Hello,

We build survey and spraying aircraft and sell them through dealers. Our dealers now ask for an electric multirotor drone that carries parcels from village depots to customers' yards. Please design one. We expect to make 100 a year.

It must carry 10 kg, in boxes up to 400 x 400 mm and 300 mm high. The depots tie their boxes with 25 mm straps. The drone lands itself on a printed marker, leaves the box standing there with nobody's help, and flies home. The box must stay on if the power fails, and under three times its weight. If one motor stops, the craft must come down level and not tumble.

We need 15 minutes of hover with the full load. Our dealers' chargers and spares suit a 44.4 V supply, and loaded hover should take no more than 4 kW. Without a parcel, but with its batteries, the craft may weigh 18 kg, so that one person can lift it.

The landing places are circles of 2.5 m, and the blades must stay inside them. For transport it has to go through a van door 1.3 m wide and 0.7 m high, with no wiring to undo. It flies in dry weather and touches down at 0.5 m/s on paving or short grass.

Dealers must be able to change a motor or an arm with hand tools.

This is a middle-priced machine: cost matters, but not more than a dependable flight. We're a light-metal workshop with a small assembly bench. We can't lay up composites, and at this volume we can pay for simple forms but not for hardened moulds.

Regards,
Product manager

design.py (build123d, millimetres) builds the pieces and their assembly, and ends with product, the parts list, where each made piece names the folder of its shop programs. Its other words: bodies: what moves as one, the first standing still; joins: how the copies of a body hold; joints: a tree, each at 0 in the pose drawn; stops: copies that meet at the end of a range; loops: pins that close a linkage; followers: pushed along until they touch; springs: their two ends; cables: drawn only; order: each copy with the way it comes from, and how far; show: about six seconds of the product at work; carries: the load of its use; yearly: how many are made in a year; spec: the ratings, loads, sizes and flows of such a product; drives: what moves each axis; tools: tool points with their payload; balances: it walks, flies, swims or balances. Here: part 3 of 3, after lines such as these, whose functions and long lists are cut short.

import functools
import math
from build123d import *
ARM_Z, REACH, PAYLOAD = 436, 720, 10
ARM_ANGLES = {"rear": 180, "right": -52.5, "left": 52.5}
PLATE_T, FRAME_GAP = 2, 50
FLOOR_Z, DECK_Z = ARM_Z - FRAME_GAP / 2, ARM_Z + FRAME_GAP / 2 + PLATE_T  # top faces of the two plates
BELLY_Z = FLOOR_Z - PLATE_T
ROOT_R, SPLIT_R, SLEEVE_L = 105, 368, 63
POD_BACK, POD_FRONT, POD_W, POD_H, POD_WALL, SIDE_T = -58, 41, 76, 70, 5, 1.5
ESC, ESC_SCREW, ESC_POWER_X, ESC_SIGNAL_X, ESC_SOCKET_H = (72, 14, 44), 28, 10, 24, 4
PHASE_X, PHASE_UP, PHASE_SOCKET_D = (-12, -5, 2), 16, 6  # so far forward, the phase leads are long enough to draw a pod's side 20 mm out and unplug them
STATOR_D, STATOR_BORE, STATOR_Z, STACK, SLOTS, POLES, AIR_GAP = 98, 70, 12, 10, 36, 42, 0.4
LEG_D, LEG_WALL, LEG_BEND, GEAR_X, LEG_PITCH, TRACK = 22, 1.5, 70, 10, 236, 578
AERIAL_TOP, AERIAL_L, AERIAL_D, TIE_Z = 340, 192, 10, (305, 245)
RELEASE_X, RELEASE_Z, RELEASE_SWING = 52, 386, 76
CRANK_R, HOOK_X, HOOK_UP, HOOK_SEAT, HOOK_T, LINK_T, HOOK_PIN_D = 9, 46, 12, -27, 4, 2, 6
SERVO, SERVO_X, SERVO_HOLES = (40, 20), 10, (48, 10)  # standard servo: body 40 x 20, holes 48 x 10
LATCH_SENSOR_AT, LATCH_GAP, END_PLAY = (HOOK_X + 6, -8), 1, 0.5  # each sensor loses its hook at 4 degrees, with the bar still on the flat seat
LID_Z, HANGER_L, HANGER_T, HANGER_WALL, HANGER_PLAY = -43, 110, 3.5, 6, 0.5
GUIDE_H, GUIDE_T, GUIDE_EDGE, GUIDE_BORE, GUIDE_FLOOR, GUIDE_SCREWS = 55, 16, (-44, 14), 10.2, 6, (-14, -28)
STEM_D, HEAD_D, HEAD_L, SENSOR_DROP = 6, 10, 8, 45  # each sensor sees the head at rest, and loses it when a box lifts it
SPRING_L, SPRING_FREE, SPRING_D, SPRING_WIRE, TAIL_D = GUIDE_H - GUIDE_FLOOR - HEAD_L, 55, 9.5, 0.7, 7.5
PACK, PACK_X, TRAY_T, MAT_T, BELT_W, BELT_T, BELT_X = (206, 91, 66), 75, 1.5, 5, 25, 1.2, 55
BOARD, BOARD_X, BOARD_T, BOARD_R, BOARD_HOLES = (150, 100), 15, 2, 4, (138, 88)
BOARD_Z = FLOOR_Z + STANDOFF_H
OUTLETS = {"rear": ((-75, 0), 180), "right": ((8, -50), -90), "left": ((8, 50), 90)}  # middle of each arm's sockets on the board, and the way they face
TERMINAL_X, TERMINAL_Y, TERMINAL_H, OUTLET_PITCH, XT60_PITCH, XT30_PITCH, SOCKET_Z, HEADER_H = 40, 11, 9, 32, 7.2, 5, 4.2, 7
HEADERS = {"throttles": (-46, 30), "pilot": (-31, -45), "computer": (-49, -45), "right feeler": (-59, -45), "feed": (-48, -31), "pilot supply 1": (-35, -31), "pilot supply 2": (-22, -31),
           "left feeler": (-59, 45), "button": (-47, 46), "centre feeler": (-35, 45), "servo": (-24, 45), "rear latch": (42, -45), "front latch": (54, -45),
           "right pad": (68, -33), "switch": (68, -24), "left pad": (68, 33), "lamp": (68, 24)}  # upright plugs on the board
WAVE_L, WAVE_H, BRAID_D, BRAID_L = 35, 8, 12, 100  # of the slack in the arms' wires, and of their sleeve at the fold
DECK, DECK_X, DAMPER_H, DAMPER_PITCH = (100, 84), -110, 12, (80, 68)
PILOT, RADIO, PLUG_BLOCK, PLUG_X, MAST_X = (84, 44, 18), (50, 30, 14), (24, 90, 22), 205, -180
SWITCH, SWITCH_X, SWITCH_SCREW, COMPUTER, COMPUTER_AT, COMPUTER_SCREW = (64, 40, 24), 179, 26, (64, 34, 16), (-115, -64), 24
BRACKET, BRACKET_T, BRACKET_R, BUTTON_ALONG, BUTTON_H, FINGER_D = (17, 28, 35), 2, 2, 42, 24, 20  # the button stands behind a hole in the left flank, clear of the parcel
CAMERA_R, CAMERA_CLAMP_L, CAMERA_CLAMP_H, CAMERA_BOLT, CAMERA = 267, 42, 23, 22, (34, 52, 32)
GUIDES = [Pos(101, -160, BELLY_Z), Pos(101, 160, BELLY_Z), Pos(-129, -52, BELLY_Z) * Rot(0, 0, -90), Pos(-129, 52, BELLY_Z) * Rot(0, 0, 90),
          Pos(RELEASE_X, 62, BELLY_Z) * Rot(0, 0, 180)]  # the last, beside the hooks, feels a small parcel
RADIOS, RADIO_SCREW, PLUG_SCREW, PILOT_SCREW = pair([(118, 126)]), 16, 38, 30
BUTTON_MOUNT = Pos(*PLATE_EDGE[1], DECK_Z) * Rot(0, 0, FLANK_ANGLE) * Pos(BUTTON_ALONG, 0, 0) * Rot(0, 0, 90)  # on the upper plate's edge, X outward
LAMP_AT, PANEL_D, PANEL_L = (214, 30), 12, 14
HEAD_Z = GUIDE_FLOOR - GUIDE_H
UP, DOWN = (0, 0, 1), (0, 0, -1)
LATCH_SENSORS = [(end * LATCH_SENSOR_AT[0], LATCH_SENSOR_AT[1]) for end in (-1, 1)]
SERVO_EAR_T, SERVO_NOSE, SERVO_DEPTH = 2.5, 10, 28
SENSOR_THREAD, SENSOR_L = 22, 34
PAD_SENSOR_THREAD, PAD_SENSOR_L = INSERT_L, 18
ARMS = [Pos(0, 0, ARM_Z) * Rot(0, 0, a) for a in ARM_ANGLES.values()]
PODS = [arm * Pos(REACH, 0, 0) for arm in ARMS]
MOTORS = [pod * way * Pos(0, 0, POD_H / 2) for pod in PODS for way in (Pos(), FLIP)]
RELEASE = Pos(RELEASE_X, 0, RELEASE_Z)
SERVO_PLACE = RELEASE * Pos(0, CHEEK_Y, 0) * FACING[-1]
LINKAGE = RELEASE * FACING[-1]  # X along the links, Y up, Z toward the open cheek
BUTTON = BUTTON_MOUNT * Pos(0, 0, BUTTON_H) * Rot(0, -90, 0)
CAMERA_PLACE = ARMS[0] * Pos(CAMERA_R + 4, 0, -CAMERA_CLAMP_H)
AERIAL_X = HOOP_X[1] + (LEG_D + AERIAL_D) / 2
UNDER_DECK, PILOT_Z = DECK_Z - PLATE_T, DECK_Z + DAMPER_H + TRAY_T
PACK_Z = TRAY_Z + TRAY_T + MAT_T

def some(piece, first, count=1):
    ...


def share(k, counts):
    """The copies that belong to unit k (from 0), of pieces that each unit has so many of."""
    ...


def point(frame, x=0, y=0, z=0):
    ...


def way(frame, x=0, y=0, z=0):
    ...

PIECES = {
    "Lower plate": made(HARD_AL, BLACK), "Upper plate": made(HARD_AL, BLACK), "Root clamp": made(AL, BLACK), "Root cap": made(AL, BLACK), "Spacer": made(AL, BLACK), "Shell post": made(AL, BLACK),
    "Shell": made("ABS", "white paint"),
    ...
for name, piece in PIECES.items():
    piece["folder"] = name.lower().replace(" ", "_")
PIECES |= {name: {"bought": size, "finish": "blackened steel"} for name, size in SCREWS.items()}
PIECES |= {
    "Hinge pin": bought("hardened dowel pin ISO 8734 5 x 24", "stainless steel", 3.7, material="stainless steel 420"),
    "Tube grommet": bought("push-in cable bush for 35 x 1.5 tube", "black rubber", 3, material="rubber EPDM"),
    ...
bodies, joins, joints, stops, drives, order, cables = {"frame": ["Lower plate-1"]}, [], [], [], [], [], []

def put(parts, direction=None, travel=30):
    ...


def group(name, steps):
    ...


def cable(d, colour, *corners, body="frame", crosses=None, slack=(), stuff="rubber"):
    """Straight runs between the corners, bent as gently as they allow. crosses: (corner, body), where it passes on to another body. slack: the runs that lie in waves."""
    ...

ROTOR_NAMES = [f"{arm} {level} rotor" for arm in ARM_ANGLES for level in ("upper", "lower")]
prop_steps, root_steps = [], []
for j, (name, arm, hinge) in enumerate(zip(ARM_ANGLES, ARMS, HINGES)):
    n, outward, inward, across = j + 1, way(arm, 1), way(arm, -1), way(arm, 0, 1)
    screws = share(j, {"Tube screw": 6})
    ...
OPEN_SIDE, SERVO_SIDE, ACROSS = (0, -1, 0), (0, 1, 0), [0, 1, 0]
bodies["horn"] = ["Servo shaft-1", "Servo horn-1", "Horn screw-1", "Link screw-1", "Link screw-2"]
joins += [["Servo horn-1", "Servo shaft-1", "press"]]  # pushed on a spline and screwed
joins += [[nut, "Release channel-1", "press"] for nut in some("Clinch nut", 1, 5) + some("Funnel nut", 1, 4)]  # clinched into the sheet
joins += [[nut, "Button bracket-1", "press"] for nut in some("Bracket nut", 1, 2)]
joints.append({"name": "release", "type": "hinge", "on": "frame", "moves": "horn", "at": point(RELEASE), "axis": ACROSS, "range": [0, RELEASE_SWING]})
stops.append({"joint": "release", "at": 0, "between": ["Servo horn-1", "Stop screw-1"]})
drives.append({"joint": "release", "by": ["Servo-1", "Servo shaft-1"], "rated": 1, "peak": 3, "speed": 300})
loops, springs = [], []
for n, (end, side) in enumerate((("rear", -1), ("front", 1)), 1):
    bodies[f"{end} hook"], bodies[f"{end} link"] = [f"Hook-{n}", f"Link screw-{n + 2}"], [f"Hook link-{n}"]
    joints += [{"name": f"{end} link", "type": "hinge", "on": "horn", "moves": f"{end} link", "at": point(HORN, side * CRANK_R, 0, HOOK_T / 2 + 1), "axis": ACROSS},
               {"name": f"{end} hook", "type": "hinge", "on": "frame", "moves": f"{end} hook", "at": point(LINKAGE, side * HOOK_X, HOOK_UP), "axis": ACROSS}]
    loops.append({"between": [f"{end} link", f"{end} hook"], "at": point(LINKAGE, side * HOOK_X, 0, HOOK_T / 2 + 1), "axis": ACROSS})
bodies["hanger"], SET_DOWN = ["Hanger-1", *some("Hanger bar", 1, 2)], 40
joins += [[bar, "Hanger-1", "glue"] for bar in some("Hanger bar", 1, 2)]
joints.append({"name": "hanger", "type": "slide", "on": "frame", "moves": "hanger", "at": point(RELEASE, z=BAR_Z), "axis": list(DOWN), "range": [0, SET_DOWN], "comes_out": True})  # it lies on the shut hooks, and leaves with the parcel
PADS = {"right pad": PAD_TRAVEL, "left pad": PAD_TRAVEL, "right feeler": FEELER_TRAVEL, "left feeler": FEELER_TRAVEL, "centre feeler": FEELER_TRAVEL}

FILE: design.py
for n, ((name, travel), guide) in enumerate(zip(PADS.items(), GUIDES), 1):
    bodies[name] = [f"Pad stem-{n}", f"Box pad-{n}"] if n < 3 else [f"Feeler-{n - 2}"]
    joints.append({"name": name, "type": "slide", "on": "frame", "moves": name, "at": point(guide, z=HEAD_Z), "axis": list(UP), "range": [0, travel]})
    stops += [{"joint": name, "at": 0, "between": [bodies[name][0], f"Pad guide-{n}"]}, {"joint": name, "at": travel, "between": [bodies[name][-1], f"Pad guide-{n}" if n < 3 else "Lower plate-1"]}]
    springs.append({"copy": f"Pad spring-{n}", "from": [name, point(guide, z=-SPRING_L)], "to": ["frame", point(guide)]})
    joins.append([f"Sensor insert-{n}", f"Pad guide-{n}", "press"])
    order.append(group(name, [put(f"Pad guide-{n}"), put(f"Sensor insert-{n}", way(guide, 1), 12), put(bodies[name][0], UP, 95), put(f"Pad spring-{n}", UP, 50)]))

# Fixed pieces. The landing gear is TIG welded. Root, leg and camera clamps grip their tubes by their bolts.
joins += [[hoop, other, "weld"] for hoop in some("Leg hoop", 1, 2) for other in some("Leg brace", 1, 2) + some("Skid", 1, 2)]
joins += [[f"Skid plug-{k + 1}", f"Skid-{k % 2 + 1}", "press"] for k in range(4)]
joins += [["Battery mat-1", "Battery tray-1", "glue"]]
# The straps close by hook and loop and the cable ties by their ratchets
joins += [["Leg tie-1", "Leg hoop-1", "tie"]]
joins += [[strap, other, "tie"] for strap in some("Battery strap", 1, 2) for other in ("Battery tray-1", "Battery-1", "Battery-2")]
joins += [[f"Aerial tie-{k + 1}", other, "tie"] for k in range(4) for other in ("Leg hoop-2", f"Aerial-{k // 2 + 1}")]

order += [
    group("release", [
        put("Release channel-1"), put(some("Clinch nut", 1, 5), DOWN, 45), put(some("Funnel nut", 1, 2), SERVO_SIDE, 5), put(some("Funnel nut", 3, 2), OPEN_SIDE, 5),
        put(["Servo-1", "Servo shaft-1"], SERVO_SIDE, 25), put(some("Nut plate", 1, 2)) | {"path": [[0, -3, 0], [0, 0, -35]]}, put(some("Servo screw", 1, 4), SERVO_SIDE, 40),
        put("Servo horn-1") | {"path": [[0, -8, 0], [0, 0, -40]]}, put("Horn screw-1", OPEN_SIDE),
        *[step for n in (1, 2) for step in (group(f"hook {n}", [put(f"Hook-{n}"), put(f"Hook link-{n}", OPEN_SIDE, 10), put(f"Link screw-{n + 2}", OPEN_SIDE, 10)]), put(f"@hook {n}", DOWN, 50))],
        put(some("Link screw", 1, 2), OPEN_SIDE), put(["Hook bush-1", "Hook bush-2"], (-1, 0, 0), 25), put(["Hook bush-3", "Hook bush-4"], (1, 0, 0), 25), put(some("Hook pin", 1, 2), SERVO_SIDE, 45),
        put(some("Pin clip", 1, 2), DOWN, 12),
        *[step for n in (1, 2) for step in (put(f"Sensor nut-{2 * n - 1}", DOWN, 40), group(f"latch sensor {n}", [put(f"Latch sensor-{n}"), put(f"Sensor nut-{2 * n}", SERVO_SIDE, 25)]), put(f"@latch sensor {n}", OPEN_SIDE, 25))],
        *[step for k, side in enumerate((OPEN_SIDE, SERVO_SIDE)) for step in (put(f"Funnel plate-{k + 1}", DOWN), put(share(k, {"Funnel screw": 2}), side, 10))]]),
    group("hanger", [put("Hanger-1"), put(some("Hanger bar", 1, 2), OPEN_SIDE, 70)]),
    group("button", [put("Button bracket-1"), put(some("Bracket nut", 1, 2), UP, 10), put("Arming button-1", way(BUTTON_MOUNT, 1), 20), put("Panel nut-1", way(BUTTON_MOUNT, -1), 20)]),
    group("landing gear", [
        put("Leg hoop-1"), put(some("Leg brace", 1, 2), (1, 0, 0)), put("Leg hoop-2", (1, 0, 0)), put(some("Skid", 1, 2), DOWN),
        put(some("Skid plug", 1, 2), (-1, 0, 0), 20), put(some("Skid plug", 3, 2), (1, 0, 0), 20)]),
    group("top deck", [
        put("Upper plate-1"), put(some("Spacer", 1, 8) + some("Spacer", 10, 2), DOWN), put(some("Frame screw", 1, 8) + some("Frame screw", 14, 2), UP, 15), put(some("Shell post", 1, 4) + ["Spacer-9"], UP), put(some("Frame screw", 9, 5), DOWN, 15),
        put(some("Standoff", 5, 4) + some("Damper", 1, 4) + ["Telemetry radio-1", "Control receiver-1", "Vision computer-1", "Battery plug block-1"], UP), put("@button", UP), put(some("Deck screw", 1, 18), DOWN, 10)]),
    put("Lower plate-1"),  # each clamp half and each arm is screwed fast before the next is laid on
    *[step for j in range(3) for step in (group(f"root clamp {j + 1}", [put(f"Root clamp-{2 * j + 1}"), put(f"Root pin-{j + 1}", DOWN, 15)]), put(f"@root clamp {j + 1}", UP), put(share(2 * j, {"Root screw": 2}), DOWN, 12),
                                          put(f"Root clamp-{2 * j + 2}", UP), put(share(2 * j + 1, {"Root screw": 2}), DOWN, 12))],
    *root_steps,
    put("Status lamp-1", DOWN), put("Panel nut-2", UP), put(some("Standoff", 1, 4) + ["Drive switch-1"], UP), put(some("Board screw", 1, 4) + some("Switch screw", 1, 2), DOWN, 10),
    *[step for n in range(1, 5) for step in (put(f"Leg clamp-{n}", DOWN), put(f"Saddle screw-{n}", UP, 10))],
    put("@release", DOWN), put(some("Channel screw", 1, 4) + ["Stop screw-1"], UP, 25),
    *[step for n, name in enumerate(PADS) for step in (put(f"@{name}", DOWN), put(share(n, {"Guide screw": 2}), UP, 15))],
    put("Power board-1", UP), put(some("Board screw", 5, 4), UP, 10),
    put("@top deck", UP, 70), put(some("Crown screw", 1, 12), UP, 12), put(some("Frame screw", 16, 2), DOWN, 12),
    put("@landing gear", DOWN, 100), *[step for k in range(4) for step in (put(f"Leg clamp-{k + 5}", DOWN), put(share(k, {"Leg bolt": 2}), DOWN, 50))],
    *[put(f"Box sensor-{n}", way(guide, 1), 15) for n, guide in enumerate(GUIDES, 1)], put(some("Box pad", 1, 2), DOWN, 15),
    put("Camera clamp-2", UP), put("Camera clamp-1", DOWN), put("Landing camera-1", DOWN), put(some("Camera bolt", 1, 2), UP, 60),
    put(some("Aerial", 1, 2), (1, 0, 0)), put(some("Aerial tie", 1, 4) + ["Leg tie-1"]) | {"in_place": "tied"},
    put("Battery tray-1", UP), put(some("Tray screw", 1, 4), UP, 10), put("Battery mat-1", UP),
    group("avionics", [put("Avionics deck-1"), put("Flight controller-1", UP), put(some("Pilot screw", 1, 2), DOWN, 10)]), put("@avionics", UP, 100), put(some("Tray screw", 5, 4), UP, 10),
    put("Satellite receiver-1", UP), put("Battery-1", UP, 100), put("Battery-2", UP, 100), put(some("Battery strap", 1, 2)) | {"in_place": "tied"},
    put("Shell-1", UP, 200), put(some("Wing screw", 1, 4), UP, 15), *prop_steps,
    put("@hanger", DOWN, SET_DOWN)]  # with the hooks open

# Supply rails and what hangs on them
#   44.4 V for the drives, 89 A in loaded hover and 240 A at most: two 6S packs (250 A) in series by 8 AWG leads to the plug block (anti-spark, 300 A fuse),
#     by a 6 AWG pair through the drive switch, and on to the board's two M6 terminals. Each of the six XT60 outlets has a 40 A fuse and feeds one
#     speed controller (15 A in hover, limited to 40 A) by a 14 AWG pair; three phase leads with 4 mm plugs go on to its motor. The wires lie in waves in the tubes:
#     40 mm of slack, of which the fold takes 28. A braided sleeve guards them through the fold.
#   The button on the left flank starts and stops the drive switch, and is lit while the drives are live. At rest its contact is open, so a broken lead
#     changes nothing; only while it flies does the flight controller hold the button off.
#   44.4 V unswitched, 5 A: from the plug block to the board's XT30 plug, for three converters and the vision computer, each behind a 1 A fuse.
#   5 V 3 A, twice: the flight controller alone. It feeds the satellite receiver and both radios through their data leads, each port current-limited.
#   5 V 3 A from the third converter: servo, lamp, two latch sensors and five box sensors, each on its own lead behind its own resettable fuse.
#   Signals: two looms join flight controller and board. The throttle pulses go straight through in copper, with pull-downs, and by six twisted pairs to the
#     controllers, which sense the rotors by back-EMF and brake electrically. The camera hangs on the vision computer by USB; that gives the drop marker's
# place and the height to the flight controller by a serial lead.
PCB = Pos(BOARD_X, 0, BOARD_Z + BOARD_T)
POLES_OF = ((1, "red"), (-1, "black"))
LOOM_Z = 448  # at which the small leads cross the board


def header(name, along=0):
    """The last two corners of a lead that plugs into that header from above."""
    x, y, z = point(PCB, *HEADERS[name], HEADER_H)
    return [(x + along, y, LOOM_Z), (x + along, y, z)]


lead_z, block_top, lug_z = PACK_Z + 48, DECK_Z + PLUG_BLOCK[2], BOARD_Z + BOARD_T + TERMINAL_H
for pole, colour in POLES_OF:
    for side in (-1, 1):
        y = side * 24 + pole * 6
        cable(6.5, colour, (PACK_X + PACK[0] / 2, y, lead_z), (PLUG_X, y, lead_z), (PLUG_X, y, block_top))
    y = -pole * TERMINAL_Y
    cable(8, colour, (PLUG_X, y, DECK_Z), (PLUG_X, y, FLOOR_Z + SWITCH[2]))
    cable(8, colour, (SWITCH_X - SWITCH[0] / 2, y, lug_z - 3), (120, y, lug_z - 3), (90, y, lug_z), (BOARD_X + TERMINAL_X, y, lug_z))
    y = pole * 1.5 - 19
    cable(2, colour, (PLUG_X, y, DECK_Z), (PLUG_X, y, LOOM_Z + 4), (0, y, LOOM_Z + 4), *header("feed", pole * XT30_PITCH / 2))
cable(2.5, "black", (SWITCH_X - SWITCH[0] / 2 + 8, -14, FLOOR_Z + SWITCH[2]), (SWITCH_X - SWITCH[0] / 2 + 8, -14, LOOM_Z), *header("switch"))

for j, (name, arm, pod) in enumerate(zip(ARM_ANGLES, ARMS, PODS)):
    at, facing = OUTLETS[name]
    edge, esc_face = PCB * Pos(*at) * Rot(0, 0, facing), POD_W / 2 - ESC[1]
    braid = [SPLIT_R + end * BRAID_L / 2 for end in (-1, 1)]
    cable(BRAID_D, "black", *(point(arm, r) for r in braid), crosses=(1, f"{name} arm"), stuff="fabric")
    for k, side in enumerate((1, -1), 2 * j):
        leads = [(3.5, colour, -6, side * OUTLET_PITCH / 2 + pole * XT60_PITCH / 2, side * 1.8, pole * 1.8, ESC_POWER_X, pole * XT60_PITCH / 2) for pole, colour in POLES_OF]
        for d, colour, pin, across, y, z, end, high in leads + [(2.5, "white", -4, side * 2.5, 0, side * 4.3, ESC_SIGNAL_X, 0)]:  # one round bundle through the tubes
            cable(d, colour, point(edge, pin, across, SOCKET_Z), point(edge, 16, across, SOCKET_Z), *(point(arm, r, y, z) for r in (ROOT_R - 8, ROOT_R + 20, *braid, REACH - 70)),
                  point(pod, end, y, z), point(pod, end, side * (esc_face - ESC_SOCKET_H), high), crosses=(5, f"{name} arm"), slack=(3, 5))
        for phase, x in enumerate(PHASE_X):
            y, z = 5 - 5 * phase, PHASE_UP - POD_H / 2
            cable(3, "black", *(point(MOTORS[k], *p) for p in ((x, esc_face - ESC_SOCKET_H, z), (x, y, z), (-43, y, z), (-43, y, STATOR_Z - 3.5))), body=f"{name} arm")

pilot_z, pilot_nose = PILOT_Z + PILOT[2] / 2, DECK_X + PILOT[0] / 2
for d, name, x, y in ((4.5, "pilot", -48, -16), (4, "throttles", -44, 12), (3, "pilot supply 1", -44, -6), (3, "pilot supply 2", -40, 2)):
    cable(d, "black", (pilot_nose, y, pilot_z), (x, y, pilot_z), (x, y, LOOM_Z), *header(name))
cable(3, "black", (MAST_X + 13, 0, DECK_Z + FRAME_GAP), (MAST_X + 13, 0, pilot_z), (DECK_X - PILOT[0] / 2, 0, pilot_z))
cable(2.5, "black", point(SERVO_PLACE, SERVO_X - SERVO[0] / 2, 0, 5 - SERVO_DEPTH), (10, 42, RELEASE_Z), (-6, 72, RELEASE_Z + 6), (-6, 72, LOOM_Z), *header("servo"))
for name, at in zip(("rear latch", "front latch"), LATCH_SENSORS):
    x, y, z = point(LINKAGE, *at, HOOK_T / 2 + LATCH_GAP + SENSOR_L)
    cable(2.5, "black", (x, y, z), (x, -68, z), (x, -68, 400), (x, -68, LOOM_Z), *header(name))
cable(2, "black", (*LAMP_AT, BELLY_Z + PANEL_L), (*LAMP_AT, LOOM_Z), *header("lamp"))
cable(2.5, "black", point(BUTTON, z=PANEL_L), point(BUTTON, z=PANEL_L + 26), point(BUTTON, LOOM_Z - DECK_Z - BUTTON_H, 0, PANEL_L + 26), (-38, 80, LOOM_Z), *header("button"))
(x, y), computer_z = COMPUTER_AT, DECK_Z + COMPUTER[2] / 2
cable(3, "black", point(CAMERA_PLACE, -CAMERA[0] / 2, -6, -14), (-230, 6, 399), (-195, -22, 399), (-158, -22, 399), (-158, -22, 456), (-158, -22, computer_z - 1), (-162, y, computer_z - 1),
      (x - COMPUTER[0] / 2, y, computer_z - 1))
cable(2.5, "black", (x + COMPUTER[0] / 2, y - 6, computer_z), (-60, y - 6, computer_z), (-60, y - 6, LOOM_Z), *header("computer"))
cable(2.5, "black", (x - 14, y, DECK_Z + COMPUTER[2]), (x - 14, y, pilot_z + 5), (x - 14, -PILOT[1] / 2, pilot_z + 5))
cable(3, "black", (x + COMPUTER[0] / 2, y - 13, computer_z), (-68, y - 13, computer_z), (0, RADIOS[0][1] - 8, computer_z), (RADIOS[0][0] - RADIO[0] / 2, RADIOS[0][1] - 8, computer_z))
sensor_z, aerial_y = BELLY_Z - SENSOR_DROP, TRACK / 2
sensor_tails = [point(guide, GUIDE_EDGE[1] + PAD_SENSOR_L, 0, -SENSOR_DROP) for guide in GUIDES]
cable(2.5, "black", sensor_tails[4], (4, sensor_tails[4][1], sensor_z), (-42, 76, 384), (-42, 76, LOOM_Z), *header("centre feeler"))
for k, (hand, side) in enumerate((("right", -1), ("left", 1))):
    front, rear = sensor_tails[k], sensor_tails[k + 2]
    cable(2.5, "black", front, (150, front[1], sensor_z), (178, side * 90, 396), (178, side * 80, LOOM_Z), (130, side * 45, LOOM_Z), *header(f"{hand} pad"))
    cable(2.5, "black", rear, (rear[0], side * 112, sensor_z), (-85, side * 110, sensor_z + 4), (-52, side * 95, 396), (-50, side * 85, LOOM_Z), *header(f"{hand} feeler"))
    (x, y), z = RADIOS[k], DECK_Z + RADIO[2] / 2
    cable(3, "black", (x - RADIO[0] / 2, y, z), (30, y, z), (-20, side * 104, pilot_z), (DECK_X, side * 70, pilot_z), (DECK_X, side * PILOT[1] / 2, pilot_z))
    cable(2.5, "light grey", (x + RADIO[0] / 2, y, z), (178, side * 112, z), (178, side * 112, 448), (178, side * 112, 420), (178, side * 112, 398), (AERIAL_X + 6, side * (aerial_y - 30), 398), (AERIAL_X + 3, side * (aerial_y - 24), 424),
          (AERIAL_X, side * aerial_y, 424), (AERIAL_X, side * aerial_y, AERIAL_TOP + 14))

SPIN = {rotor: 1 if k % 2 else -1 for k, rotor in enumerate(ROTOR_NAMES)}
HOOK_SEATS = {f"Hook-{n}": point(LINKAGE, side * HOOK_X, HOOK_SEAT) for n, side in ((1, -1), (2, 1))}
product = {
    "name": "JDrone Y-3 parcel drone",
    "yearly": 100,
    "pieces": PIECES,
    "bodies": bodies,
    "joins": joins,
    "joints": joints,
    "stops": stops,
    "loops": loops,
    "followers": [{"joint": "hanger", "between": ["Hanger bar-1", "Hook-1"], "toward": 1}],
    "springs": springs,
    "drives": drives,
    "tools": [{"on": hook, "at": seat, "payload_kg": PAYLOAD / 2} for hook, seat in HOOK_SEATS.items()],
    "balances": True,
    "cables": cables,
    "order": order,
    "carries": [{"on": ["Hook-1", "Hook-2"], "newtons": 10 * PAYLOAD}],
    "spec": {"grams": 15000, "volts": 44.4, "watts": 4000, "run_hours": 0.25,
             "loads": [{"on": hook, "newtons": 150, "way": list(DOWN), "at": seat} for hook, seat in HOOK_SEATS.items()]  # the shut latch and its hanger at 3 g
             + [{"on": "Hanger-1", "newtons": 300, "way": list(DOWN), "at": point(RELEASE, z=LID_Z + HANGER_T)}]},
    "show": [
        {"move": PADS, "seconds": 0.4},
        {"move": {rotor: 1440 * sense for rotor, sense in SPIN.items()}, "seconds": 2.2, "steady": True},
        {"move": {"release": RELEASE_SWING} | {rotor: 1800 * sense for rotor, sense in SPIN.items()}, "seconds": 0.6, "steady": True},
        {"move": {pad: 0 for pad in PADS} | {rotor: 2340 * sense for rotor, sense in SPIN.items()}, "seconds": 0.9, "steady": True},
        {"move": {rotor: 3420 * sense for rotor, sense in SPIN.items()}, "seconds": 1.8, "steady": True},
    ],
}
